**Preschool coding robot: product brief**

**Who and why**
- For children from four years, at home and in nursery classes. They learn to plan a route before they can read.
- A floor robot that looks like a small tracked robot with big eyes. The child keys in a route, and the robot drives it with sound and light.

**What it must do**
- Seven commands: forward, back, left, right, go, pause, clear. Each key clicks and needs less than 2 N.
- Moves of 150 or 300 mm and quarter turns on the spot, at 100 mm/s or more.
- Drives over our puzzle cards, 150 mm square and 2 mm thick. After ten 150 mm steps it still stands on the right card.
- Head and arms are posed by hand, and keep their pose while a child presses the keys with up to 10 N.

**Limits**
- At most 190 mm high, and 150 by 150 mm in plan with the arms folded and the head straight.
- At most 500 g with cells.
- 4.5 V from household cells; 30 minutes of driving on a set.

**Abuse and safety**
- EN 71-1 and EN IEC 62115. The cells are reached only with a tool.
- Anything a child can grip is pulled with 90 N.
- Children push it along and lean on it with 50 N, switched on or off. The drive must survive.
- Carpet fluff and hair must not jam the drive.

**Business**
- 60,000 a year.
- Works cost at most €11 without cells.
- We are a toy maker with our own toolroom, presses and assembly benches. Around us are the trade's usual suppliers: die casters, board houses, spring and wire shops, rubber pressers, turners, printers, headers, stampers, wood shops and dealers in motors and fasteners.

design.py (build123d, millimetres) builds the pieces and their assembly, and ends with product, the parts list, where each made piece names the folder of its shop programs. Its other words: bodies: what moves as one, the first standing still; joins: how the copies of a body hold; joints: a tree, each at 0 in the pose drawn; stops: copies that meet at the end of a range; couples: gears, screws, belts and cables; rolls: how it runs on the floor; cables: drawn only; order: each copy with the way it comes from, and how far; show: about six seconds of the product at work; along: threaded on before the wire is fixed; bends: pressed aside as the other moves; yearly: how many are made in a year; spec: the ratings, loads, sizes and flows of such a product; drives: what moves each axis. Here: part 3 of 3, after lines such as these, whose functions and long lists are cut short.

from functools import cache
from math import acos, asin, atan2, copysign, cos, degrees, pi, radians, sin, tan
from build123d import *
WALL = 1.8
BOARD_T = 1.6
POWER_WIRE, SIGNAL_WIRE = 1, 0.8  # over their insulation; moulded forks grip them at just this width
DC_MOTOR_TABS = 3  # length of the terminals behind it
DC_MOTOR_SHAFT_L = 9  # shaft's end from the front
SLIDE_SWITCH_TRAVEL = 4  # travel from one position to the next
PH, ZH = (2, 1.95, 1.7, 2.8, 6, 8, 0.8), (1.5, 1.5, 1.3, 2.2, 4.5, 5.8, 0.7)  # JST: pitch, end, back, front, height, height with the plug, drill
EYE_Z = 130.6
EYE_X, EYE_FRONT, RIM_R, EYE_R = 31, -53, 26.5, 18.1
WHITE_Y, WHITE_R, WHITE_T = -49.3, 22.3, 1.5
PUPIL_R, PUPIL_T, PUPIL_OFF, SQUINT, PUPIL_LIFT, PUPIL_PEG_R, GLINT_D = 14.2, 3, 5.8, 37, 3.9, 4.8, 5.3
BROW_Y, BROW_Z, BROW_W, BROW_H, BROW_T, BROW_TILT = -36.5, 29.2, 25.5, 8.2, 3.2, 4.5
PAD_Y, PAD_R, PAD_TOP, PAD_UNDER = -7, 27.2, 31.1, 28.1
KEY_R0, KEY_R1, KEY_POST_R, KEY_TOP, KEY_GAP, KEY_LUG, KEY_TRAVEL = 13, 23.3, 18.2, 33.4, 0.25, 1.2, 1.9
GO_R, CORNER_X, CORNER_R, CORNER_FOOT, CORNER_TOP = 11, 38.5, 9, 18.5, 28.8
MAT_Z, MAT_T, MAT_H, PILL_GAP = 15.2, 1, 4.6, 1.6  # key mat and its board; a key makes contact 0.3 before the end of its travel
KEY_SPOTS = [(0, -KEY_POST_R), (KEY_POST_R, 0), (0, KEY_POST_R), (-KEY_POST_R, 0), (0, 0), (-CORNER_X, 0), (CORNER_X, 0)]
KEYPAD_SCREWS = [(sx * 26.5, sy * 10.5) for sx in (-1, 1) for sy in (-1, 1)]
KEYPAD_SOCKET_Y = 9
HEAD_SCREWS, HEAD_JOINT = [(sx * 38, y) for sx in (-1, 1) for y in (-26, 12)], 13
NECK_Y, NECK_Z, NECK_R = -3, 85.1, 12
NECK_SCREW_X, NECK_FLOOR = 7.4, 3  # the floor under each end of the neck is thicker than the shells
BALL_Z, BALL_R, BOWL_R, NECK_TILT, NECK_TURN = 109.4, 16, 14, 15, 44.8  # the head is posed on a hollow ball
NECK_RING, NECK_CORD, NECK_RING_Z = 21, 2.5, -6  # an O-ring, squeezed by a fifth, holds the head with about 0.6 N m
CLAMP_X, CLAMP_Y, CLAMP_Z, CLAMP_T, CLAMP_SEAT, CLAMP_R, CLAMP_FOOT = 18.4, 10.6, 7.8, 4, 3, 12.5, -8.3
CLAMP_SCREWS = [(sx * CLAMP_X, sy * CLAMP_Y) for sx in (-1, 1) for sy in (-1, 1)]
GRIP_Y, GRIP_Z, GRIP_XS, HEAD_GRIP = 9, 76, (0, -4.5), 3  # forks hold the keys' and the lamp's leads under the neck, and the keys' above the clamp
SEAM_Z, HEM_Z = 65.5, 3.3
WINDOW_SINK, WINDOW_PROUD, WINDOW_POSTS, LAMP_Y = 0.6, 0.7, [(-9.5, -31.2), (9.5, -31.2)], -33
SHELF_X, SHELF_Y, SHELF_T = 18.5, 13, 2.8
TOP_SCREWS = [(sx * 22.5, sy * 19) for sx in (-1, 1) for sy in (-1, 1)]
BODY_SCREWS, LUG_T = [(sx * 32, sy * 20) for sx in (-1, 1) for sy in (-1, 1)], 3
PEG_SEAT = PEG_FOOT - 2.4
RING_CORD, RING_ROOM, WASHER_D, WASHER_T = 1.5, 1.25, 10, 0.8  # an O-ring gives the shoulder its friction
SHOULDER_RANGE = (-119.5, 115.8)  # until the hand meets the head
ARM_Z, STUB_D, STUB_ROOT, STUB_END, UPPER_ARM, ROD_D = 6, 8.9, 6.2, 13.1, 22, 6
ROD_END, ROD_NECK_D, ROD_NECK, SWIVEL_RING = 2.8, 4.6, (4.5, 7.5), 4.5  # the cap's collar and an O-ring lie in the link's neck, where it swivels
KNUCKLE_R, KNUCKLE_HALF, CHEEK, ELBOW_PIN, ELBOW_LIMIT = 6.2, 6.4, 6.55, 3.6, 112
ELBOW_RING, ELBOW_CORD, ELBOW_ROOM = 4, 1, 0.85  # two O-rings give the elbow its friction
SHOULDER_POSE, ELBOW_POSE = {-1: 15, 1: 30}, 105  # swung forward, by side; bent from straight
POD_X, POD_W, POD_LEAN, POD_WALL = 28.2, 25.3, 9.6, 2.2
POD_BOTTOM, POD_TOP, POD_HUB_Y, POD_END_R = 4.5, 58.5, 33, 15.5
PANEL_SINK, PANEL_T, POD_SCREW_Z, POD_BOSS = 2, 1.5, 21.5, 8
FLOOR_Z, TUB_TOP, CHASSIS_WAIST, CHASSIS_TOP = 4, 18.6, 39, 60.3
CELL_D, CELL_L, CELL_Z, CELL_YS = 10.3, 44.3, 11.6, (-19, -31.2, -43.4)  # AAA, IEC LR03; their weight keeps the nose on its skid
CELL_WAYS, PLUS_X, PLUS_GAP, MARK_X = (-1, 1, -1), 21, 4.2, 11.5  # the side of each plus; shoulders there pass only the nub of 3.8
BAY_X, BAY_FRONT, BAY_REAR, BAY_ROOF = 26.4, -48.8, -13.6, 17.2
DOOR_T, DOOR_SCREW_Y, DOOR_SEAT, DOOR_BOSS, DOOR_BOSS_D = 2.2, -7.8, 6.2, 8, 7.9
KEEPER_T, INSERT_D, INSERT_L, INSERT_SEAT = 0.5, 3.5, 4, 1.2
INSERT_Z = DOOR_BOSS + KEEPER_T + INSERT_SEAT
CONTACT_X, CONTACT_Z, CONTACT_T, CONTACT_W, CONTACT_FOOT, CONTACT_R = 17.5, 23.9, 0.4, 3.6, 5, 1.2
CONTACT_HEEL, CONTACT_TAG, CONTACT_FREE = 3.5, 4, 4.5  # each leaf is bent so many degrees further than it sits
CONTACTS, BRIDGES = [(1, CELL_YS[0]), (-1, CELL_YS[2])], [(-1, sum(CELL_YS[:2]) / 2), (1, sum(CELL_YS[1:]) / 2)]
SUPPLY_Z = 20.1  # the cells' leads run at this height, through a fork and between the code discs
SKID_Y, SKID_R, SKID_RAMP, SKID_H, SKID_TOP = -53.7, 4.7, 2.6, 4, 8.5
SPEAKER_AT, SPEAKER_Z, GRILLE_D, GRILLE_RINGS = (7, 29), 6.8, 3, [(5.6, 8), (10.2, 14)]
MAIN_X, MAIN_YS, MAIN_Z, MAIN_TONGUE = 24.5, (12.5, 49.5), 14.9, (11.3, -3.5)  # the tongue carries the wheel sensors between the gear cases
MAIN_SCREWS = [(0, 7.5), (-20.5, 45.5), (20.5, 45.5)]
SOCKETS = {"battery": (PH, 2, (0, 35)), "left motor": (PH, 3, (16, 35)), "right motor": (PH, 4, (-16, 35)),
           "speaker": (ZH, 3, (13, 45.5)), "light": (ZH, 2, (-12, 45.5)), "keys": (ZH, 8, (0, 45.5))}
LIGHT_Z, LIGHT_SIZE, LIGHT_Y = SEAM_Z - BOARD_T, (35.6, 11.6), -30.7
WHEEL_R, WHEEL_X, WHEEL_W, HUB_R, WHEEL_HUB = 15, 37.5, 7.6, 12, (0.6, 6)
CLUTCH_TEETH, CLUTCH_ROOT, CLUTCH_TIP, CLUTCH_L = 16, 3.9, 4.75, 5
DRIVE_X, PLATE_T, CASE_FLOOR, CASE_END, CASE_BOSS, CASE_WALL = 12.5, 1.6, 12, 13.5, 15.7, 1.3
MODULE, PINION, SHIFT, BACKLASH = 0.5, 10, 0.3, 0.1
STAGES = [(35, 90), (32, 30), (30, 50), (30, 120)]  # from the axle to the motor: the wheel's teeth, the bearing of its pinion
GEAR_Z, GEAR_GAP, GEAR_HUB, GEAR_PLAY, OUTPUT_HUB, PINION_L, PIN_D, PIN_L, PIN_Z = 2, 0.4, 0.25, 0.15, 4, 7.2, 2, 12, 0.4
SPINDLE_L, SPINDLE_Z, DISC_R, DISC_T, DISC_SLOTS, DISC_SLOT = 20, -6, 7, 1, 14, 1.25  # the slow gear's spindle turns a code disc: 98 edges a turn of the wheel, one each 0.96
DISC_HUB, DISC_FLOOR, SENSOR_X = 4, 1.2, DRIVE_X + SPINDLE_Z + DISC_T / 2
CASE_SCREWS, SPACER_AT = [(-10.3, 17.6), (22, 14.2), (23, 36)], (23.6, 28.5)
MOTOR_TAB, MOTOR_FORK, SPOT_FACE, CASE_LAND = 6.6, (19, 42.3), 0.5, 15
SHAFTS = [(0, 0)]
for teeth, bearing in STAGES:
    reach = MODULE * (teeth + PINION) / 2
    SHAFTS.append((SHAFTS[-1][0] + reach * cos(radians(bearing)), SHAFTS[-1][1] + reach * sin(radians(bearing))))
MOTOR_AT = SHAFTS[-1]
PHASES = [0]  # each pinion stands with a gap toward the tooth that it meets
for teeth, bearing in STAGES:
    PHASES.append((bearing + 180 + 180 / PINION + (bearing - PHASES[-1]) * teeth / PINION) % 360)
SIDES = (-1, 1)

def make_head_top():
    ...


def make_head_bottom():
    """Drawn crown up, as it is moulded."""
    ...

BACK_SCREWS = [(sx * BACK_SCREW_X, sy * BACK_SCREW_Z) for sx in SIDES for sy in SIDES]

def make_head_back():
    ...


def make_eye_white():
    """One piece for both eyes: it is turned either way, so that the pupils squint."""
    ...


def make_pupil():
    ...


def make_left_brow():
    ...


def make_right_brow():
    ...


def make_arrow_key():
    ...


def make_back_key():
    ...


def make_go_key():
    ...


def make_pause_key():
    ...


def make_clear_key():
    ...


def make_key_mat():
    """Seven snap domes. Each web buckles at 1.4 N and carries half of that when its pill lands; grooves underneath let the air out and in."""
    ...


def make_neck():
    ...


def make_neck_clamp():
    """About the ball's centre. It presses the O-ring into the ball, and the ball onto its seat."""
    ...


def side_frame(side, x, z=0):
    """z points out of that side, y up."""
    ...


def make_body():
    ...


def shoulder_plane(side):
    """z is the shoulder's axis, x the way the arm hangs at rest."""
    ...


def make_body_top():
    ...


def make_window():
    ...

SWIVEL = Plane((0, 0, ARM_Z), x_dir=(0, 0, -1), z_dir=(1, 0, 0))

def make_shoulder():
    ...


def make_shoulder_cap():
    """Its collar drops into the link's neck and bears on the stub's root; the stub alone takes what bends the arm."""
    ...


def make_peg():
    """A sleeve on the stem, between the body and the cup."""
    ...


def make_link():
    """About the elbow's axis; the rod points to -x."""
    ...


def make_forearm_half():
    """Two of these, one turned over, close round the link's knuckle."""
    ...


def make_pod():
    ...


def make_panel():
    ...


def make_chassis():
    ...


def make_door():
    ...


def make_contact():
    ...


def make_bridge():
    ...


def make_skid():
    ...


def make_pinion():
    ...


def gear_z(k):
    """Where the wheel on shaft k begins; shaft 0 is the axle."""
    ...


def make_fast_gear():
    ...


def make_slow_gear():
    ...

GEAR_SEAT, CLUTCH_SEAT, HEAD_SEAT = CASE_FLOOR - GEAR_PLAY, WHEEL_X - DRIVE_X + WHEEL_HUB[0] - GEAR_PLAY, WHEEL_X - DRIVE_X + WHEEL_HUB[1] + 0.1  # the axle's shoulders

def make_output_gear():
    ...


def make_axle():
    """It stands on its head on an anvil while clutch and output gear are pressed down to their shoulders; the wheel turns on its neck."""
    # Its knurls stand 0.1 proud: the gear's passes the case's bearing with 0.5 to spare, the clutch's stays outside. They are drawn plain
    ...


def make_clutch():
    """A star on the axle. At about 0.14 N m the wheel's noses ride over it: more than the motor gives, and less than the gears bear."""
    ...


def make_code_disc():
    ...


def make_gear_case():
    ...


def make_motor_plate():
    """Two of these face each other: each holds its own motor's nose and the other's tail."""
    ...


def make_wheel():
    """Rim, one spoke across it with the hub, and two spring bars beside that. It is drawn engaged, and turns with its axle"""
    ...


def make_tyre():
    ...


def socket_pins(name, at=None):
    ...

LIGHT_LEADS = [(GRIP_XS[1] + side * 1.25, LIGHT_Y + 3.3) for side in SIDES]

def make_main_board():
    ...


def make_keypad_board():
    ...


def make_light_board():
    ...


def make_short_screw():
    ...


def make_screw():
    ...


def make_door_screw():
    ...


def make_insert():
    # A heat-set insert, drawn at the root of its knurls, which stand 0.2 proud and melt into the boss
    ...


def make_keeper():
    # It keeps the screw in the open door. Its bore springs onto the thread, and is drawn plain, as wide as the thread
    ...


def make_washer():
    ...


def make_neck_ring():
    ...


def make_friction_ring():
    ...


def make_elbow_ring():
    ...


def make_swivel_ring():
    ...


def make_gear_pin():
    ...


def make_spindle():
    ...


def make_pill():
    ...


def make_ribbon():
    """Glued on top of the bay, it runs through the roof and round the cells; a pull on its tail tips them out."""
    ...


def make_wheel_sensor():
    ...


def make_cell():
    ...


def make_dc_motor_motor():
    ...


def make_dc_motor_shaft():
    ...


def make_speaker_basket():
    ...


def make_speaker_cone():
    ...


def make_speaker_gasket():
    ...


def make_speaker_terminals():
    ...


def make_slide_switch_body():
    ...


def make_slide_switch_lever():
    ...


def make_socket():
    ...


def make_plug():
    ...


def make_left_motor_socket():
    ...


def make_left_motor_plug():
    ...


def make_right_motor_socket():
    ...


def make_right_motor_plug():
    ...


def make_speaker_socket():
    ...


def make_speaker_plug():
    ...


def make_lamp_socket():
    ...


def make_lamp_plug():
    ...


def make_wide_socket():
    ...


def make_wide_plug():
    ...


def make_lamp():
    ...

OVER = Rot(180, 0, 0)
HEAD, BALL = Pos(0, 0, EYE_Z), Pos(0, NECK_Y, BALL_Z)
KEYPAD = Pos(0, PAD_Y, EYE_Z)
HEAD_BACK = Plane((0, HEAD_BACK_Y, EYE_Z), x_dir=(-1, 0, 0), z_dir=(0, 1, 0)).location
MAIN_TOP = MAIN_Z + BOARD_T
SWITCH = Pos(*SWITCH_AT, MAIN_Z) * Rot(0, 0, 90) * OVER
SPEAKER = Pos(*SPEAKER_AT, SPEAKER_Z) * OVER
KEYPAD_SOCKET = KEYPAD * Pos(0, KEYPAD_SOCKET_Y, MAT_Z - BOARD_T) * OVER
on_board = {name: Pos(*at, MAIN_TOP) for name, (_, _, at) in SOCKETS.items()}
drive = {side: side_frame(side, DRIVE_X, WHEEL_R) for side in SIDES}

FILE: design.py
shoulder = {side: shoulder_plane(side).location * Rot(0, 0, -side * SHOULDER_POSE[side]) for side in SIDES}
elbow = {side: shoulder[side] * Pos(UPPER_ARM, 0, ARM_Z) for side in SIDES}
forearm = {side: elbow[side] * Rot(0, 0, -side * ELBOW_POSE) for side in SIDES}


def facing(x, y, z):
    return Pos(x, y, EYE_Z + z) * Rot(90, 0, 0)


def eye(side):
    return facing(side * EYE_X, WHITE_Y, 0) * Rot(0, 0, -side * SQUINT)


def on_shaft(side, k, z):
    return drive[side] * Pos(*SHAFTS[k], z) * Rot(0, 0, PHASES[k])


def at_contact(side, y):
    return Pos(side * CONTACT_X, y, CONTACT_Z) * Rot(0, 0, -side * 90)


# every screw, by what it holds: the places of their heads
LONG_SCREWS = {
    "head": [HEAD * Pos(x, y, HEAD_JOINT - WALL) * OVER for x, y in HEAD_SCREWS],
    "head back": [HEAD_BACK * Pos(x, y, WALL) for x, y in BACK_SCREWS],
    "keypad": [KEYPAD * Pos(x, y, MAT_Z - BOARD_T) * OVER for x, y in KEYPAD_SCREWS],
    "neck clamp": [BALL * Pos(x, y, CLAMP_Z + CLAMP_SEAT) for x, y in CLAMP_SCREWS],
    "neck foot": [Pos(side * NECK_SCREW_X, NECK_Y, NECK_Z - NECK_FLOOR) * OVER for side in SIDES],
    "window": [Pos(x, y, LIGHT_Z) * OVER for x, y in WINDOW_POSTS],
    "body top": [Pos(x, y, SEAM_Z - SHELF_T) * OVER for x, y in TOP_SCREWS],
    "body": [Pos(x, y, CHASSIS_TOP - LUG_T) * OVER for x, y in BODY_SCREWS],
    "main board": [Pos(x, y, MAIN_TOP) for x, y in MAIN_SCREWS],
    "skid": [Pos(0, SKID_Y, SKID_TOP + WALL)],
    "cases": [drive[side] * Pos(x, y, 0) * OVER for side in SIDES for x, y in CASE_SCREWS],
    "spacers": [drive[side] * Pos(-SPACER_AT[0], SPACER_AT[1], PLATE_T) for side in SIDES],
    "pods": [side_frame(side, POD_X) * Pos(y * POD_HUB_Y, POD_SCREW_Z, POD_BOSS + WALL) for side in SIDES for y in SIDES],
    "shoulders": [shoulder[side] * Pos(0, 0, PEG_SEAT - RING_ROOM - WASHER_T) * OVER for side in SIDES],
}

SHORT_SCREWS = {
    "contacts": [at_contact(side, y) * Pos(0, 0, CONTACT_T) for side, y in CONTACTS + BRIDGES],
    "drives": [drive[side] * Pos(x, y, POD_X - DRIVE_X - SPOT_FACE) for side in SIDES for x, y in CASE_SCREWS[:2]],
}

if __name__ == "__main__":
    white, pupil, arrow, cup, link, half = make_eye_white(), make_pupil(), make_arrow_key(), make_shoulder(), make_link(), make_forearm_half()
    pod, panel, cap, contact, bridge, cell = make_pod(), make_panel(), make_shoulder_cap(), make_contact(), make_bridge(), make_cell()
    case, plate, motor, shaft, dowel = make_gear_case(), make_motor_plate(), make_dc_motor_motor(), make_dc_motor_shaft(), make_gear_pin()
    pinion, fast, slow, output, axle, wheel, tyre = make_pinion(), make_fast_gear(), make_slow_gear(), make_output_gear(), make_axle(), make_wheel(), make_tyre()
    screw, short_screw, washer, ring, peg = make_screw(), make_short_screw(), make_washer(), make_friction_ring(), make_peg()
    clutch, spindle, disc, sensor, pill = make_clutch(), make_spindle(), make_code_disc(), make_wheel_sensor(), make_pill()
    wide_header, wide_housing, small_ring, swivel_ring = make_wide_socket(), make_wide_plug(), make_elbow_ring(), make_swivel_ring()
    assembly = Compound(children=[
        Pos() * make_chassis(),  # Chassis-1
        Pos() * make_body(),  # Body-1
        Pos() * make_body_top(),  # Body top-1
        Pos() * make_window(),  # Window-1
        Pos(0, NECK_Y, NECK_Z) * make_neck(),  # Neck-1
        BALL * make_neck_clamp(),  # Neck clamp-1
        BALL * Pos(0, 0, NECK_RING_Z) * make_neck_ring(),  # Neck ring-1
        HEAD * make_head_top(),  # Head top-1
        HEAD * Rot(0, 180, 0) * make_head_bottom(),  # Head bottom-1
        HEAD_BACK * make_head_back(),  # Head back-1
        *[eye(side) * white for side in SIDES],  # Eye white
        *[eye(side) * Pos(0, -PUPIL_OFF, PUPIL_LIFT) * Rot(0, 0, side * SQUINT) * pupil for side in SIDES],  # Pupil
        facing(-EYE_X, BROW_Y - 0.1, BROW_Z) * make_left_brow(),  # Left brow-1
        facing(EYE_X, BROW_Y - 0.1, BROW_Z) * make_right_brow(),  # Right brow-1
        *[KEYPAD * Rot(0, 0, turn) * arrow for turn in (-90, 0, 180)],  # Arrow key
        KEYPAD * Rot(0, 0, 90) * make_back_key(),  # Back key-1
        KEYPAD * make_go_key(),  # Go key-1
        KEYPAD * Pos(-CORNER_X, 0, 0) * make_pause_key(),  # Pause key-1
        KEYPAD * Pos(CORNER_X, 0, 0) * make_clear_key(),  # Clear key-1
        KEYPAD * Pos(0, 0, MAT_Z) * make_key_mat(),  # Key mat-1
        *[KEYPAD * Pos(x, y, MAT_Z + PILL_GAP) * pill for x, y in KEY_SPOTS],  # Pill
        KEYPAD * Pos(0, 0, MAT_Z - BOARD_T) * make_keypad_board(),  # Keypad board-1
        *[shoulder[side] * cup for side in SIDES],  # Shoulder
        *[shoulder[side] * cap for side in SIDES],  # Shoulder cap
        *[shoulder[side] * peg for side in SIDES],  # Peg
        *[shoulder[side] * Pos(0, 0, PEG_SEAT - RING_ROOM / 2) * ring for side in SIDES],  # Friction ring
        *[shoulder[side] * Pos(0, 0, PEG_SEAT - RING_ROOM - WASHER_T) * washer for side in SIDES],  # Washer
        *[elbow[side] * link for side in SIDES],  # Link
        *[shoulder[side] * SWIVEL.location * Pos(0, 0, (STUB_ROOT + ROD_NECK[1]) / 2) * swivel_ring for side in SIDES],  # Swivel ring
        *[elbow[side] * Pos(0, 0, way * (CHEEK - ELBOW_ROOM / 2)) * small_ring for side in SIDES for way in (1, -1)],  # Elbow ring
        *[forearm[side] * Rot(turn, 0, 0) * half for side in SIDES for turn in (0, 180)],  # Forearm half
        *[side_frame(side, POD_X) * pod for side in SIDES],  # Pod
        *[side_frame(side, POD_X) * panel for side in SIDES],  # Panel
        *[drive[side] * case for side in SIDES],  # Gear case
        *[drive[side] * plate for side in SIDES],  # Motor plate
        *[drive[side] * Pos(*MOTOR_AT) * Rot(0, 0, 90) * motor for side in SIDES],  # Motor
        *[drive[side] * Pos(*MOTOR_AT) * Rot(0, 0, 90) * shaft for side in SIDES],  # Motor shaft
        *[on_shaft(side, 4, DC_MOTOR_SHAFT_L) * OVER * pinion for side in SIDES],  # Pinion
        *[on_shaft(side, k, gear_z(k)) * fast for side in SIDES for k in (2, 3)],  # Fast gear
        *[on_shaft(side, 1, gear_z(1)) * slow for side in SIDES],  # Slow gear
        *[on_shaft(side, 0, gear_z(0)) * output for side in SIDES],  # Output gear
        *[drive[side] * Pos(*SHAFTS[k], PIN_Z) * dowel for side in SIDES for k in (2, 3)],  # Gear pin
        *[on_shaft(side, 1, SPINDLE_Z) * spindle for side in SIDES],  # Spindle
        *[on_shaft(side, 1, SPINDLE_Z) * disc for side in SIDES],  # Code disc
        *[drive[side] * axle for side in SIDES],  # Axle
        *[drive[side] * Pos(0, 0, CLUTCH_SEAT - CLUTCH_L) * clutch for side in SIDES],  # Clutch
        *[side_frame(side, WHEEL_X, WHEEL_R) * wheel for side in SIDES],  # Wheel
        *[side_frame(side, WHEEL_X, WHEEL_R) * tyre for side in SIDES],  # Tyre
        Pos(0, SKID_Y, 0) * make_skid(),  # Skid-1
        Pos() * make_door(),  # Door-1
        Pos(0, DOOR_SCREW_Y, DOOR_SEAT) * OVER * make_door_screw(),  # Door screw-1
        Pos(0, DOOR_SCREW_Y, DOOR_BOSS) * make_keeper(),  # Keeper-1
        Pos(0, DOOR_SCREW_Y, INSERT_Z + INSERT_L) * make_insert(),  # Insert-1
        *[at_contact(side, y) * contact for side, y in CONTACTS],  # Contact
        *[at_contact(side, y) * bridge for side, y in BRIDGES],  # Bridge
        *[Pos(0, y, CELL_Z) * Rot(0, way * 90, 0) * Pos(0, 0, -CELL_L / 2) * cell for y, way in zip(CELL_YS, CELL_WAYS)],  # Cell
        Pos() * make_ribbon(),  # Ribbon-1
        SPEAKER * make_speaker_basket(),  # Speaker basket-1
        SPEAKER * make_speaker_cone(),  # Speaker cone-1
        SPEAKER * make_speaker_gasket(),  # Speaker gasket-1
        SPEAKER * make_speaker_terminals(),  # Speaker terminals-1
        Pos(0, 0, MAIN_Z) * make_main_board(),  # Main board-1
        SWITCH * make_slide_switch_body(),  # Switch body-1
        SWITCH * make_slide_switch_lever(),  # Switch lever-1
        Pos(0, 0, LIGHT_Z) * make_light_board(),  # Light board-1
        Pos(0, LAMP_Y, SEAM_Z) * make_lamp(),  # Lamp-1
        *[Pos(side * SENSOR_X, 0, MAIN_TOP) * sensor for side in SIDES],  # Wheel sensor
        on_board["battery"] * make_socket(),  # Socket-1
        on_board["battery"] * make_plug(),  # Plug-1
        on_board["left motor"] * make_left_motor_socket(),  # Left motor socket-1
        on_board["left motor"] * make_left_motor_plug(),  # Left motor plug-1
        on_board["right motor"] * make_right_motor_socket(),  # Right motor socket-1
        on_board["right motor"] * make_right_motor_plug(),  # Right motor plug-1
        on_board["speaker"] * make_speaker_socket(),  # Speaker socket-1
        on_board["speaker"] * make_speaker_plug(),  # Speaker plug-1
        on_board["light"] * make_lamp_socket(),  # Lamp socket-1
        on_board["light"] * make_lamp_plug(),  # Lamp plug-1
        *[place * wide_header for place in (on_board["keys"], KEYPAD_SOCKET)],  # Wide socket
        *[place * wide_housing for place in (on_board["keys"], KEYPAD_SOCKET)],  # Wide plug
        *[place * screw for places in LONG_SCREWS.values() for place in places],  # Screw
        *[place * short_screw for places in SHORT_SCREWS.values() for place in places],  # Short screw
    ])

# ================================================================ product
NAMES = {-1: "left", 1: "right"}  # as seen from the front
N = {-1: 1, 1: 2}  # the number of each side's copies
KEYS = {"forward key": "Arrow key-1", "right key": "Arrow key-2", "left key": "Arrow key-3", "back key": "Back key-1",
        "go key": "Go key-1", "pause key": "Pause key-1", "clear key": "Clear key-1"}
KEY_PLACES = dict(zip(KEYS, [KEY_SPOTS[k] for k in (0, 1, 3, 2, 4, 5, 6)]))
TRAINS = {side: [("wheel", f"Output gear-{n}"), ("third gear", f"Slow gear-{n}"), ("second gear", f"Fast gear-{2 * n - 1}"),
                 ("first gear", f"Fast gear-{2 * n}"), ("rotor", f"Pinion-{n}")] for side, n in N.items()}


def copies(name, *numbers):
    return [f"{name}-{n}" for n in numbers]


def screws(group):
    name, table = ("Screw", LONG_SCREWS) if group in LONG_SCREWS else ("Short screw", SHORT_SCREWS)
    holds = [key for key, places in table.items() for _ in places]
    return [f"{name}-{k + 1}" for k, key in enumerate(holds) if key == group]


def half_of(group, side):
    both = screws(group)
    return both[:len(both) // 2] if side < 0 else both[len(both) // 2:]


def put(names, way=None, travel=20, **more):
    return {"put": [names] if isinstance(names, str) else names, **({"from": list(way), "travel": travel} if way else {}), **more}


def made(name, material, finish, **more):
    return {name: {"folder": name.lower().replace(" ", "_"), "material": material, "finish": finish, **more}}


def bought(name, what, material, finish, grams, **more):
    return {name: {"bought": what, "material": material, "finish": finish, "grams": grams, **more}}


def lead(finish, *corners, d=POWER_WIRE):
    """Straight runs between the corners, each of which is rounded as far as its runs allow."""
    way = [Vector(p) for p in corners]
    runs = [b - a for a, b in zip(way, way[1:])]
    room = [run.length * (0.9 if k in (0, len(runs) - 1) else 0.47) for k, run in enumerate(runs)]
    points = [(way[0], runs[0])]
    for k, at in enumerate(way[1:-1]):
        reach = min(*room[k:k + 2], 8)
        points += [(at - runs[k].normalized() * reach, runs[k]), (at + runs[k + 1].normalized() * reach, runs[k + 1])]
    return {"d": d, "finish": finish, "through": [["head" if p.Z > BALL_Z else "frame", list(p), list(run.normalized())] for p, run in (*points, (way[-1], runs[-1]))]}


def to_plug(name, way, rise=6.5):
    (x, y), top = socket_pins(name)[way], MAIN_TOP + SOCKETS[name][0][5]
    return (x, y + 0.5, top + rise), (x, y + 0.5, top)


def battery_lead(pole):
    """From a contact's tag, through the fork on the bay and between the code discs."""
    (side, y), tag, z, (rise, top) = CONTACTS[pole], CONTACT_Z + CONTACT_T + POWER_WIRE / 2, SUPPLY_Z + POWER_WIRE * (1 - pole), to_plug("battery", -pole)
    over = [(-5, y + 2, tag), (0, y + 10, z)] if pole else [(10, y - 12, tag), (0, y - 12, z)]
    return lead(POLES[pole], (side * TAG_X, y, tag), *over, (0, 19 + pole, z), (rise[0], 25, rise[2]), rise, top)


def motor_lead(side, pole):
    """From a terminal, which stands out through the other side's plate, through that plate's fork and down behind it."""
    x, y, z = -side * (DRIVE_X + PLATE_T + 2.9 - 1.2 * pole), side * MOTOR_AT[0], WHEEL_R + MOTOR_FORK[1]
    tab, (rise, top) = (-side * (DRIVE_X + DC_MOTOR_TABS + 0.3), y, WHEEL_R + MOTOR_AT[1] + SIDES[pole] * MOTOR_TAB), to_plug(f"{NAMES[side]} motor", -pole)
    return lead(POLES[pole], tab, (x, y - 1 + 4 * pole, z), (x, top[1], z), rise, top)


def speaker_lead(pole):
    """Under the main board and round its rear edge."""
    x, z, (rise, top), behind = SPEAKER_AT[0] + 1.35 * SIDES[pole], SPEAKER_Z + 4.2, to_plug("speaker", -pole), MAIN_YS[1] + 3.8
    return lead("yellow plastic", (x, SPEAKER_AT[1] + 8.9, z), (x, behind, z + 0.6), (x - 1, behind + 1, rise[2]), rise, top, d=SIGNAL_WIRE)


def slack(x, first, last):
    """From the fork under the neck into two loose turns: the upper body lifts 100, well clear of the chassis, before its plugs must come out."""
    turns = [*[(44, 53), (44, 38), (29.5, 38), (29.5, 53)] * 2, (46, 53), (46, 36)]
    return [Vector(x, GRIP_Y + 11, GRIP_Z), *[Vector(first + (last - first) * min(k / 8, 1), y, z) for k, (y, z) in enumerate(turns)]]


def key_lead(k, colour):
    """One of eight, which lie side by side at the plugs and in two columns of four between them. Their loop in the head lets the head's top be lifted off."""
    column, row, x = k // 4 - 0.5, k % 4 - 1.5, socket_pins("keys", (0, 0))[k][0]
    y, head, fork = PAD_Y + KEYPAD_SOCKET_Y - 0.5, EYE_Z + MAT_Z - BOARD_T - ZH[5], BALL_Z + CLAMP_Z + CLAMP_T + HEAD_GRIP
    loop = [(y, head), (y, head - 8), (-14, head - 8), (-22, head), (-35, head), (-35, fork), (NECK_Y, fork), (NECK_Y, GRIP_Z)]
    middle = [Vector(0, *at) for at in loop] + slack(GRIP_XS[0], -2.4, 2.4) + [Vector(to_plug("keys", k)[0])]
    runs = [(b - a).normalized() for a, b in zip(middle, middle[1:])]
    bundle = [at + (X * column + X.cross(u + v) / (1 + u.dot(v)) * row) * SIGNAL_WIRE for at, u, v in zip(middle[1:], runs, runs[1:])]
    return lead(f"{colour} plastic", (x, y, head), (x, y, head - 8), *bundle[1:-1], bundle[-1] + Z * 4, *to_plug("keys", k, 5), d=SIGNAL_WIRE)


def light_lead(pole):
    (x, y), beside = LIGHT_LEADS[pole], X * (pole - 0.5) * SIGNAL_WIRE
    run = [Vector(GRIP_XS[1], y + 2, GRIP_Z), *slack(GRIP_XS[1], -7, SOCKETS["light"][2][0])]
    return lead("blue plastic", (x, y, SEAM_Z), *[at + beside for at in run[:-1]], *to_plug("light", -pole), d=SIGNAL_WIRE)


X, Y, Z = Vector(1, 0, 0), Vector(0, 1, 0), Vector(0, 0, 1)
POLES = ("black plastic", "red plastic")
YELLOW, BLUE, WHITE, BLACK = "#ffd200 plastic", "#0a86cc plastic", "#f3f3ef plastic", "#161616 plastic"
ACETAL, MOTOR = "acetal (POM)", "small brushed DC motor 130, 6 V, 12500 rpm"
SLIDE_SWITCH, LOUDSPEAKER = "slide switch SPDT, 12.7 x 6.9, 4 mm travel, lever 3", "small loudspeaker 28 x 5, 8 ohm, 0.5 W"
SPEAKER_PARTS = [f"Speaker {part}-1" for part in ("basket", "cone", "gasket", "terminals")]
TAG_X, PILLS = CONTACT_X - CONTACT_HEEL - CONTACT_TAG / 2, copies("Pill", *range(1, len(KEY_SPOTS) + 1))
CONNECTORS = {"battery": ("Socket", "Plug"), "left motor": ("Left motor socket", "Left motor plug"), "right motor": ("Right motor socket", "Right motor plug"),
              "speaker": ("Speaker socket", "Speaker plug"), "light": ("Lamp socket", "Lamp plug"), "keys": ("Wide socket", "Wide plug")}
bodies, joints, couples, stops, joins, drive_steps, arm_steps, side_steps = {"frame": ["Chassis-1"]}, [], [], [], [], [], [], []

for side, n in N.items():
    name, out, along = NAMES[side], X * side, shoulder_plane(side).z_dir
    for k, (part, gear) in enumerate(TRAINS[side]):
        bodies[f"{name} {part}"] = [gear] + {0: [f"Axle-{n}", f"Clutch-{n}", f"Wheel-{n}", f"Tyre-{n}"], 1: [f"Spindle-{n}", f"Code disc-{n}"], 4: [f"Motor shaft-{n}"]}.get(k, [])
        joints.append({"name": f"{name} {part}", "type": "hinge", "on": "frame", "moves": f"{name} {part}", "at": list(on_shaft(side, k, GEAR_Z).position), "axis": list(X)})
        if k:
            couples.append({"follows": f"{name} {part}", "drive": f"{name} {TRAINS[side][k - 1][0]}", "ratio": -STAGES[k - 1][0] / PINION, "between": [gear, TRAINS[side][k - 1][1]]})
    halves, rings = copies("Forearm half", 2 * n - 1, 2 * n), copies("Elbow ring", 2 * n - 1, 2 * n)
    pins = copies("Gear pin", 2 * n - 1, 2 * n)
    bodies[f"{name} shoulder"] = [f"Shoulder-{n}", f"Shoulder cap-{n}", f"Peg-{n}", f"Washer-{n}", *half_of("shoulders", side)]
    bodies[f"{name} upper arm"] = [f"Link-{n}", f"Swivel ring-{n}", *rings]
    bodies[f"{name} forearm"] = halves
    swing, bend, down = [a - SHOULDER_POSE[side] for a in SHOULDER_RANGE], [way * ELBOW_LIMIT - ELBOW_POSE for way in SIDES], Plane(shoulder[side]).x_dir
    joints += [{"name": f"{name} shoulder", "type": "hinge", "on": "frame", "moves": f"{name} shoulder", "at": list(shoulder[side].position), "axis": list(along * -side),
                "range": swing, "after": {f"{name} elbow": -ELBOW_POSE}, "holds_by": [f"Friction ring-{n}", f"Washer-{n}"]},
               {"name": f"{name} swivel", "type": "hinge", "on": f"{name} shoulder", "moves": f"{name} upper arm", "at": list(elbow[side].position), "axis": list(down * -side),
                "after": {f"{name} elbow": -ELBOW_POSE}, "holds_by": [f"Swivel ring-{n}", f"Shoulder-{n}"]},
               {"name": f"{name} elbow", "type": "hinge", "on": f"{name} upper arm", "moves": f"{name} forearm", "at": list(elbow[side].position), "axis": list(along * -side),
                "range": bend, "holds_by": [rings[0], halves[0]]}]
    stops += [{"joint": f"{name} shoulder", "at": a, "between": [halves[0], met]} for a, met in zip(swing, ("Head back-1", "Head bottom-1"))]
    stops += [{"joint": f"{name} elbow", "at": a, "between": [halves[1], f"Shoulder-{n}"]} for a in bend]
    joins += [[f"Shoulder cap-{n}", f"Shoulder-{n}", "glue"], [f"Peg-{n}", f"Shoulder-{n}", "glue"], [*halves, "glue"], [f"Pupil-{n}", f"Eye white-{n}", "glue"],  # solvent cement, ABS to ABS
              *[[f"{name.title()} brow-1", "Head top-1", how] for how in ("glue", "snap")],
              [f"Pinion-{n}", f"Motor shaft-{n}", "press"], [f"Output gear-{n}", f"Axle-{n}", "press"], [f"Clutch-{n}", f"Axle-{n}", "press"],
              [f"Slow gear-{n}", f"Spindle-{n}", "press"], [f"Code disc-{n}", f"Spindle-{n}", "press"],
              [f"Tyre-{n}", f"Wheel-{n}", "press"],  # stretched on over the ridge, its lugs in the notches
              *[[dowel_name, f"Gear case-{n}", "press"] for dowel_name in pins]]  # a push fit; case, plate and motor trap them
    drive_steps += [
        {"group": f"{name} wheel", "steps": [put(f"Wheel-{n}"), put(f"Tyre-{n}", out, 12)]},
        {"group": f"{name} spindle", "steps": [put(f"Spindle-{n}"), put(f"Slow gear-{n}", -out)]},
        {"group": f"{name} motor", "steps": [put([f"Motor-{n}", f"Motor shaft-{n}"]), put(f"Motor plate-{n}", out, 35), put(f"Pinion-{n}", out)]},
        {"group": f"{name} drive", "steps": [put(f"Axle-{n}"), *[put(part, -out, 40) for part in (f"@{name} wheel", f"Clutch-{n}", f"Gear case-{n}", f"Output gear-{n}")],
                                             put(pins, -out), put(f"@{name} spindle", -out), *[put(gear, -out) for _, gear in TRAINS[side][2:4]],
                                             put(f"@{name} motor", -out, 25), put(half_of("cases", side), -out, 10), put(f"Code disc-{n}", -out, 10)]}]
    arm_steps += [{"group": f"{name} link", "steps": [put(f"Link-{n}"), put(f"Swivel ring-{n}", -down, 8)]},
                  {"group": f"{name} arm", "steps": [put(f"Shoulder-{n}"), put(f"Peg-{n}", -along, 15), put(f"@{name} link", down, 15), put(f"Shoulder cap-{n}", along, 12),
                                                     *[put(part, along * way, 12) for pair in (rings, halves) for part, way in zip(pair, (1, -1))]]},
                  {"group": f"{name} eye", "steps": [put(f"Eye white-{n}"), put(f"Pupil-{n}", -Y, 10)]}]
    side_steps += [put(half_of("drives", side), out),
                   {"group": f"{name} pod", "steps": [put(f"Pod-{n}"), put(f"Panel-{n}", out, 25)]},
                   put(f"@{name} pod", path=[[side * 2.5, 0, 0], [0, 0, -7], [side * 40, 0, 0]]), put(half_of("pods", side), out, 25)]

bodies["head"] = ["Head top-1", "Head bottom-1", "Head back-1", "Neck clamp-1", "Neck ring-1", *copies("Eye white", 1, 2), *copies("Pupil", 1, 2), "Left brow-1", "Right brow-1",
                  "Key mat-1", *PILLS, "Keypad board-1", "Wide socket-2", "Wide plug-2", *[part for group in ("head", "head back", "keypad", "neck clamp") for part in screws(group)]]
joints.append({"name": "neck", "type": "ball", "on": "frame", "moves": "head", "at": list(BALL.position), "axis": list(Z), "holds_by": ["Neck ring-1", "Neck-1"],
               "range": {"tilt": [-NECK_TILT, NECK_TILT], "lean": [-NECK_TILT, NECK_TILT], "turn": [-NECK_TURN, NECK_TURN]}})
for name, key in KEYS.items():
    bodies[name] = [key]
    joints.append({"name": name, "type": "slide", "on": "head", "moves": name, "at": list((KEYPAD * Pos(*KEY_PLACES[name], PAD_TOP)).position), "axis": list(-Z), "range": [0, KEY_TRAVEL]})
    stops.append({"joint": name, "at": 0, "between": [key, "Head top-1"]})  # pressed, it bears through its pill on the board
bodies["power switch"] = ["Switch lever-1"]
joints.append({"name": "power switch", "type": "slide", "on": "frame", "moves": "power switch", "at": list(SWITCH.position), "axis": list(Y), "range": [0, SLIDE_SWITCH_TRAVEL]})
sockets, plugs = [[f"{pair[k]}-1" for pair in CONNECTORS.values()] for k in (0, 1)]
connectors = {}
for name, (header, housing) in CONNECTORS.items():
    series, ways, _ = SOCKETS[name]
    kinds = (f"PH header B{ways}B-PH-K, {ways} ways, 2 A", f"PH housing PHR-{ways}") if series == PH else (f"ZH header B{ways}B-ZR, {ways} ways, 1 A", f"ZH housing ZHR-{ways}")
    grams = round(series[0] * ways / 40, 2)
    connectors |= bought(header, f"JST {kinds[0]}", "PA6", WHITE, grams) | bought(housing, f"JST {kinds[1]} with crimped contacts", "PA6", WHITE, grams)

product = {
    "name": "Andy coding robot",
    "yearly": 60000,
    "pieces": {
        **made("Head top", "ABS", YELLOW), **made("Head bottom", "ABS", YELLOW), **made("Head back", "ABS", WHITE),
        **made("Eye white", "ABS", "#e4e4dc plastic"), **made("Pupil", "ABS", BLACK), **made("Left brow", "ABS", BLACK), **made("Right brow", "ABS", BLACK),
        **made("Arrow key", "ABS", WHITE), **made("Back key", "ABS", WHITE), **made("Go key", "ABS", BLUE), **made("Pause key", "ABS", BLUE), **made("Clear key", "ABS", BLUE),
        **made("Key mat", "silicone", "light grey rubber"), **made("Neck", "ABS", "#46515e plastic"), **made("Neck clamp", "ABS", BLACK),
        **made("Body", "ABS", WHITE), **made("Body top", "ABS", WHITE), **made("Window", "PC", "#6db9ef plastic"),  # the window is tinted and frosted inside, so that the lamps light all of it
        **made("Shoulder", "ABS", BLUE), **made("Shoulder cap", "ABS", BLUE), **made("Peg", "ABS", WHITE), **made("Link", ACETAL, WHITE), **made("Forearm half", "ABS", YELLOW),
        **made("Pod", "ABS", BLACK), **made("Panel", "ABS", BLUE), **made("Chassis", "ABS", WHITE), **made("Door", "ABS", WHITE), **made("Skid", ACETAL, BLACK),
        **made("Contact", "phosphor bronze", "nickel", flexible=True), **made("Bridge", "phosphor bronze", "nickel", flexible=True),
        **made("Gear case", ACETAL, "#d8dad6 plastic"), **made("Motor plate", ACETAL, "#d8dad6 plastic"),
        **made("Pinion", ACETAL, WHITE), **made("Fast gear", ACETAL, WHITE), **made("Slow gear", ACETAL, WHITE), **made("Output gear", ACETAL, WHITE),
        **made("Axle", "cold-heading steel C10C", "zinc steel"), **made("Wheel", ACETAL, BLACK), **made("Tyre", "TPE", "black rubber"),
        **made("Clutch", "PA6", WHITE), **made("Code disc", ACETAL, BLACK),
        **made("Main board", "FR4", "green"), **made("Keypad board", "FR4", "green"), **made("Light board", "FR4", "green"),
        **bought("Motor", MOTOR, "steel", "zinc steel", 16.6), **bought("Motor shaft", MOTOR, "steel", "steel", 0.27),
        **bought("Speaker basket", LOUDSPEAKER, "zinc steel", "zinc steel", 5.2), **bought("Speaker cone", LOUDSPEAKER, "paper or polyester film", "black", 0.16, flexible=True),
        **bought("Speaker gasket", LOUDSPEAKER, "grey board", "grey", 0.08), **bought("Speaker terminals", LOUDSPEAKER, "epoxy board with solder pads", "green", 0.03),
        **bought("Switch body", SLIDE_SWITCH, "zinc steel", "zinc steel", 1.54), **bought("Switch lever", SLIDE_SWITCH, "pom", BLACK, 0.3),
        **bought("Lamp", "LED 3 mm blue, diffused, 20 mA", "epoxy", "clear", 0.15),
        **bought("Wheel sensor", "slotted photo-interrupter ITR20403, gap 3, infrared LED 20 mA and phototransistor", "PC", BLACK, 0.15),
        **bought("Pill", "conductive carbon pill for keypads, 3 x 0.5, under 100 ohm", "silicone", "black rubber", 0.005),
        **bought("Ribbon", "satin ribbon 8 x 0.2, ends sealed", "fabric", "red fabric", 0.08, flexible=True),
        **connectors,
        **bought("Washer", "penny washer M2.5, 10 x 0.8, zinc steel", "zinc steel", "zinc steel", 0.45),
        "Neck ring": {"bought": "ORING 21x2.5"}, "Friction ring": {"bought": "ORING 7x1.5"}, "Swivel ring": {"bought": "ORING 4.5x1"}, "Elbow ring": {"bought": "ORING 4x1"},
        "Gear pin": {"bought": "ISO2338 2x12"}, "Spindle": {"bought": "ISO2338 2x20"}, "Cell": {"bought": "CELL AAA"},
        "Screw": {"bought": "TAPPING 2.3x8"}, "Short screw": {"bought": "TAPPING 2.3x6"},
        "Door screw": {"bought": "ISO7045 M2.5x8"}, "Insert": {"bought": "INSERT M2.5x4"},
        **bought("Keeper", "screw retainer for M2.5, 6 x 0.5, nylon", "PA6", WHITE, 0.01, threads=[{"male": False, "d": 2.5, "pitch": 0.45, "from": [0, 0, 0], "to": [0, 0, KEEPER_T]}]),
    },
    "bodies": bodies,
    "joins": joins + [["Insert-1", "Chassis-1", "press"],  # knurled, and set hot
                      ["Speaker gasket-1", "Chassis-1", "glue"], ["Ribbon-1", "Chassis-1", "glue"], ["Lamp-1", "Light board-1", "solder"], ["Wide socket-2", "Keypad board-1", "solder"],
                      *[["Key mat-1", part, "overmould"] for part in PILLS],
                      *[[part, "Main board-1", "solder"] for part in ("Switch body-1", "Wheel sensor-1", "Wheel sensor-2", *sockets)],
                      *[[a, b, "press"] for a, b in zip(plugs + ["Wide plug-2"], sockets + ["Wide socket-2"])]],  # plugged in, with a friction lock
    "joints": joints,
    "couples": couples,
    "stops": stops,
    "bends": [["Key mat-1", key] for key in KEYS.values()],
    # Under load the cells give each motor 4.2 V: 8500 rpm running, 0.5 mN m at best efficiency and 2 mN m stalled. Four greased stages of 100.8 to 1 pass on about six tenths.
    "drives": [{"joint": f"{NAMES[side]} wheel", "by": [f"Motor-{n}", f"Motor shaft-{n}"], "rated": 0.03, "peak": 0.12, "speed": 500, "brake": False} for side, n in N.items()],
    "rolls": {"along": [0, -1, 0], "wheels": [["left wheel", "Tyre-1"], ["right wheel", "Tyre-2"]]},
    # One rail: 3 AAA cells, 4.5 V, 0.65 A running with sound and light and 1.2 A with both motors stalled, through two MOSFETs against reversed cells, a resettable fuse of 0.75 A and the slide switch, which cuts the drives too.
    # Pushed by hand with the switch off, the motors feed the rail with up to 0.22 A; a zener of 5.6 V and 5 W takes it.
    # Motors: one bridge of four MOSFETs each (4 A, for 0.75 A stalled), every gate on its own pin, by a red and a black lead of 26 AWG. They have no brake, and are ramped over 0.2 s, so that the robot doesn't rock; a motor whose count stands still is switched off.
    # Encoders: a code disc on each drive, which holds the two counts level: 156 edges to a step of 150, 61 to a quarter turn.
    # Keys: seven inputs and ground, by the eight-wire bundle in the neck; the go key also stops a run.
    # Speaker: a transistor, 0.3 A, by the yellow pair. Lamps: a MOSFET, and three resistors on the light board, 30 mA, by the blue pair.
    "cables": [
        *[battery_lead(pole) for pole in (1, 0)],
        *[motor_lead(side, pole) for side in SIDES for pole in (0, 1)],
        *[speaker_lead(pole) for pole in (0, 1)],
        *[light_lead(pole) for pole in (0, 1)],
        *[key_lead(k, colour) for k, colour in enumerate(("purple", "blue", "green", "yellow", "orange", "red", "brown", "black"))],
    ],

    "order": [
        *drive_steps, *arm_steps,
        {"group": "drive block", "steps": [put("@left drive"), put("@right drive", X, 35), *[put(half_of("spacers", side), X * side) for side in SIDES]]},
        {"group": "main board", "steps": [put("Main board-1"), put(["Switch body-1", "Switch lever-1"], -Z, 10), put([*sockets, "Wheel sensor-1", "Wheel sensor-2"], Z, 10)]},
        {"group": "keypad board", "steps": [put("Keypad board-1"), put("Wide socket-2", -Z, 10), put("Wide plug-2", -Z, 10)]},
        {"group": "light board", "steps": [put("Light board-1"), put("Lamp-1", Z, 10)]},
        {"group": "key mat", "steps": [put("Key mat-1"), put(PILLS, -Z, 5)]},  # the pills are laid in the mould, and the mat cures onto them
        {"group": "head top", "steps": [put("Head top-1"), put(["Left brow-1", "Right brow-1"], Z), put(list(KEYS.values()), -Z, 40), put("@key mat", -Z, 25),
                                        put("@keypad board", -Z, 25), put(screws("keypad"), -Z, 25)]},
        {"group": "neck clamp", "steps": [put("Neck clamp-1"), put("Neck ring-1", -Z, 6)]},
        {"group": "head", "steps": [put("Head bottom-1"), put("Neck-1", Z, 65), put("@neck clamp", Z, 45), put(screws("neck clamp"), Z, 45),
                                    put("@left eye", Z, 30), put("@right eye", Z, 30), put("@head top", Z, 35), put(screws("head"), -Z, 55), put("Head back-1", Y), put(screws("head back"), Y)]},
        {"group": "upper body", "steps": [
            put("Body top-1"), put("Window-1", Z, 25), put("@light board", -Z, 10), put(screws("window"), -Z, 10),
            *[step for side, n in N.items() for along in [shoulder_plane(side).z_dir] for step in (
                put(f"@{NAMES[side]} arm", along), put(f"Friction ring-{n}", -along), put(f"Washer-{n}", -along), put(half_of("shoulders", side), -along))],
            put("@head", Z), put(screws("neck foot"), -Z, 30), put("Body-1", -Z), put(screws("body top"), -Z, 75)]},
        {"group": "door", "steps": [put("Door-1"), put("Keeper-1", Z, 10)]},
        put("Chassis-1"), put("Insert-1", Z, 60), put("Ribbon-1", in_place="threaded"), put("Skid-1", -Z), put(screws("skid"), Z, 35),
        put(copies("Contact", 1, 2) + copies("Bridge", 1, 2), Z, 60), put(screws("contacts"), Z, 50),
        put(SPEAKER_PARTS, Z, 60), put("@main board", Z, 60), put(screws("main board"), Z, 55),
        # the plugs hang on their leads and go straight down; the keys' has dropped through the neck before the head was closed, and it and the lamp's go in with the upper body held above
        put("@drive block", Z, 65), put(plugs, Z, 50),
        put("@upper body", Z, 65), put(screws("body"), -Z, 65), *side_steps,
        put(copies("Cell", 1, 2, 3), -Z),
        put("@door", turn={"at": [0, BAY_FRONT, FLOOR_Z + WALL], "axis": list(-X), "angle": 20}, path=[[0, 2.8, -1], [0, 0, -15]]),
        put("Door screw-1", -Z, 12),  # it comes with the door, held by its keeper
    ],
    "show": [{"move": {"forward key": KEY_TRAVEL}, "seconds": 0.25}, {"move": {"forward key": 0, "go key": KEY_TRAVEL}, "seconds": 0.25}, {"move": {"go key": 0}, "light": True, "seconds": 0.3},
             {"move": {"roll": 150}, "seconds": 1.3},
             {"move": {"left elbow": -90, "right elbow": -90}, "seconds": 0.6}, {"move": {"left shoulder": 60, "right shoulder": -60, "neck.turn": 30, "neck.tilt": 10}, "seconds": 0.8},
             {"move": {"left shoulder": -45, "right shoulder": 45, "left swivel": 90, "right swivel": 90, "neck.turn": -30, "neck.tilt": -10}, "seconds": 0.8},
             {"move": {"left shoulder": 0, "right shoulder": 0, "left swivel": 0, "right swivel": 0, "neck.turn": 0, "neck.tilt": 0}, "seconds": 0.5},
             {"move": {"roll": 0, "left elbow": 0, "right elbow": 0}, "seconds": 1.3}],
    "spec": {"size": [None, None, 170], "grams": 380, "volts": 4.5,
             "loads": [{"on": part, "newtons": 90, "way": list(way)} for part, way in (  # a toy's pull test
                 ("Left brow-1", Z), ("Right brow-1", Y), ("Pupil-1", -Y), ("Wheel-2", X), ("Door-1", -Z), ("Link-2", Plane(shoulder[1]).x_dir))]},
}
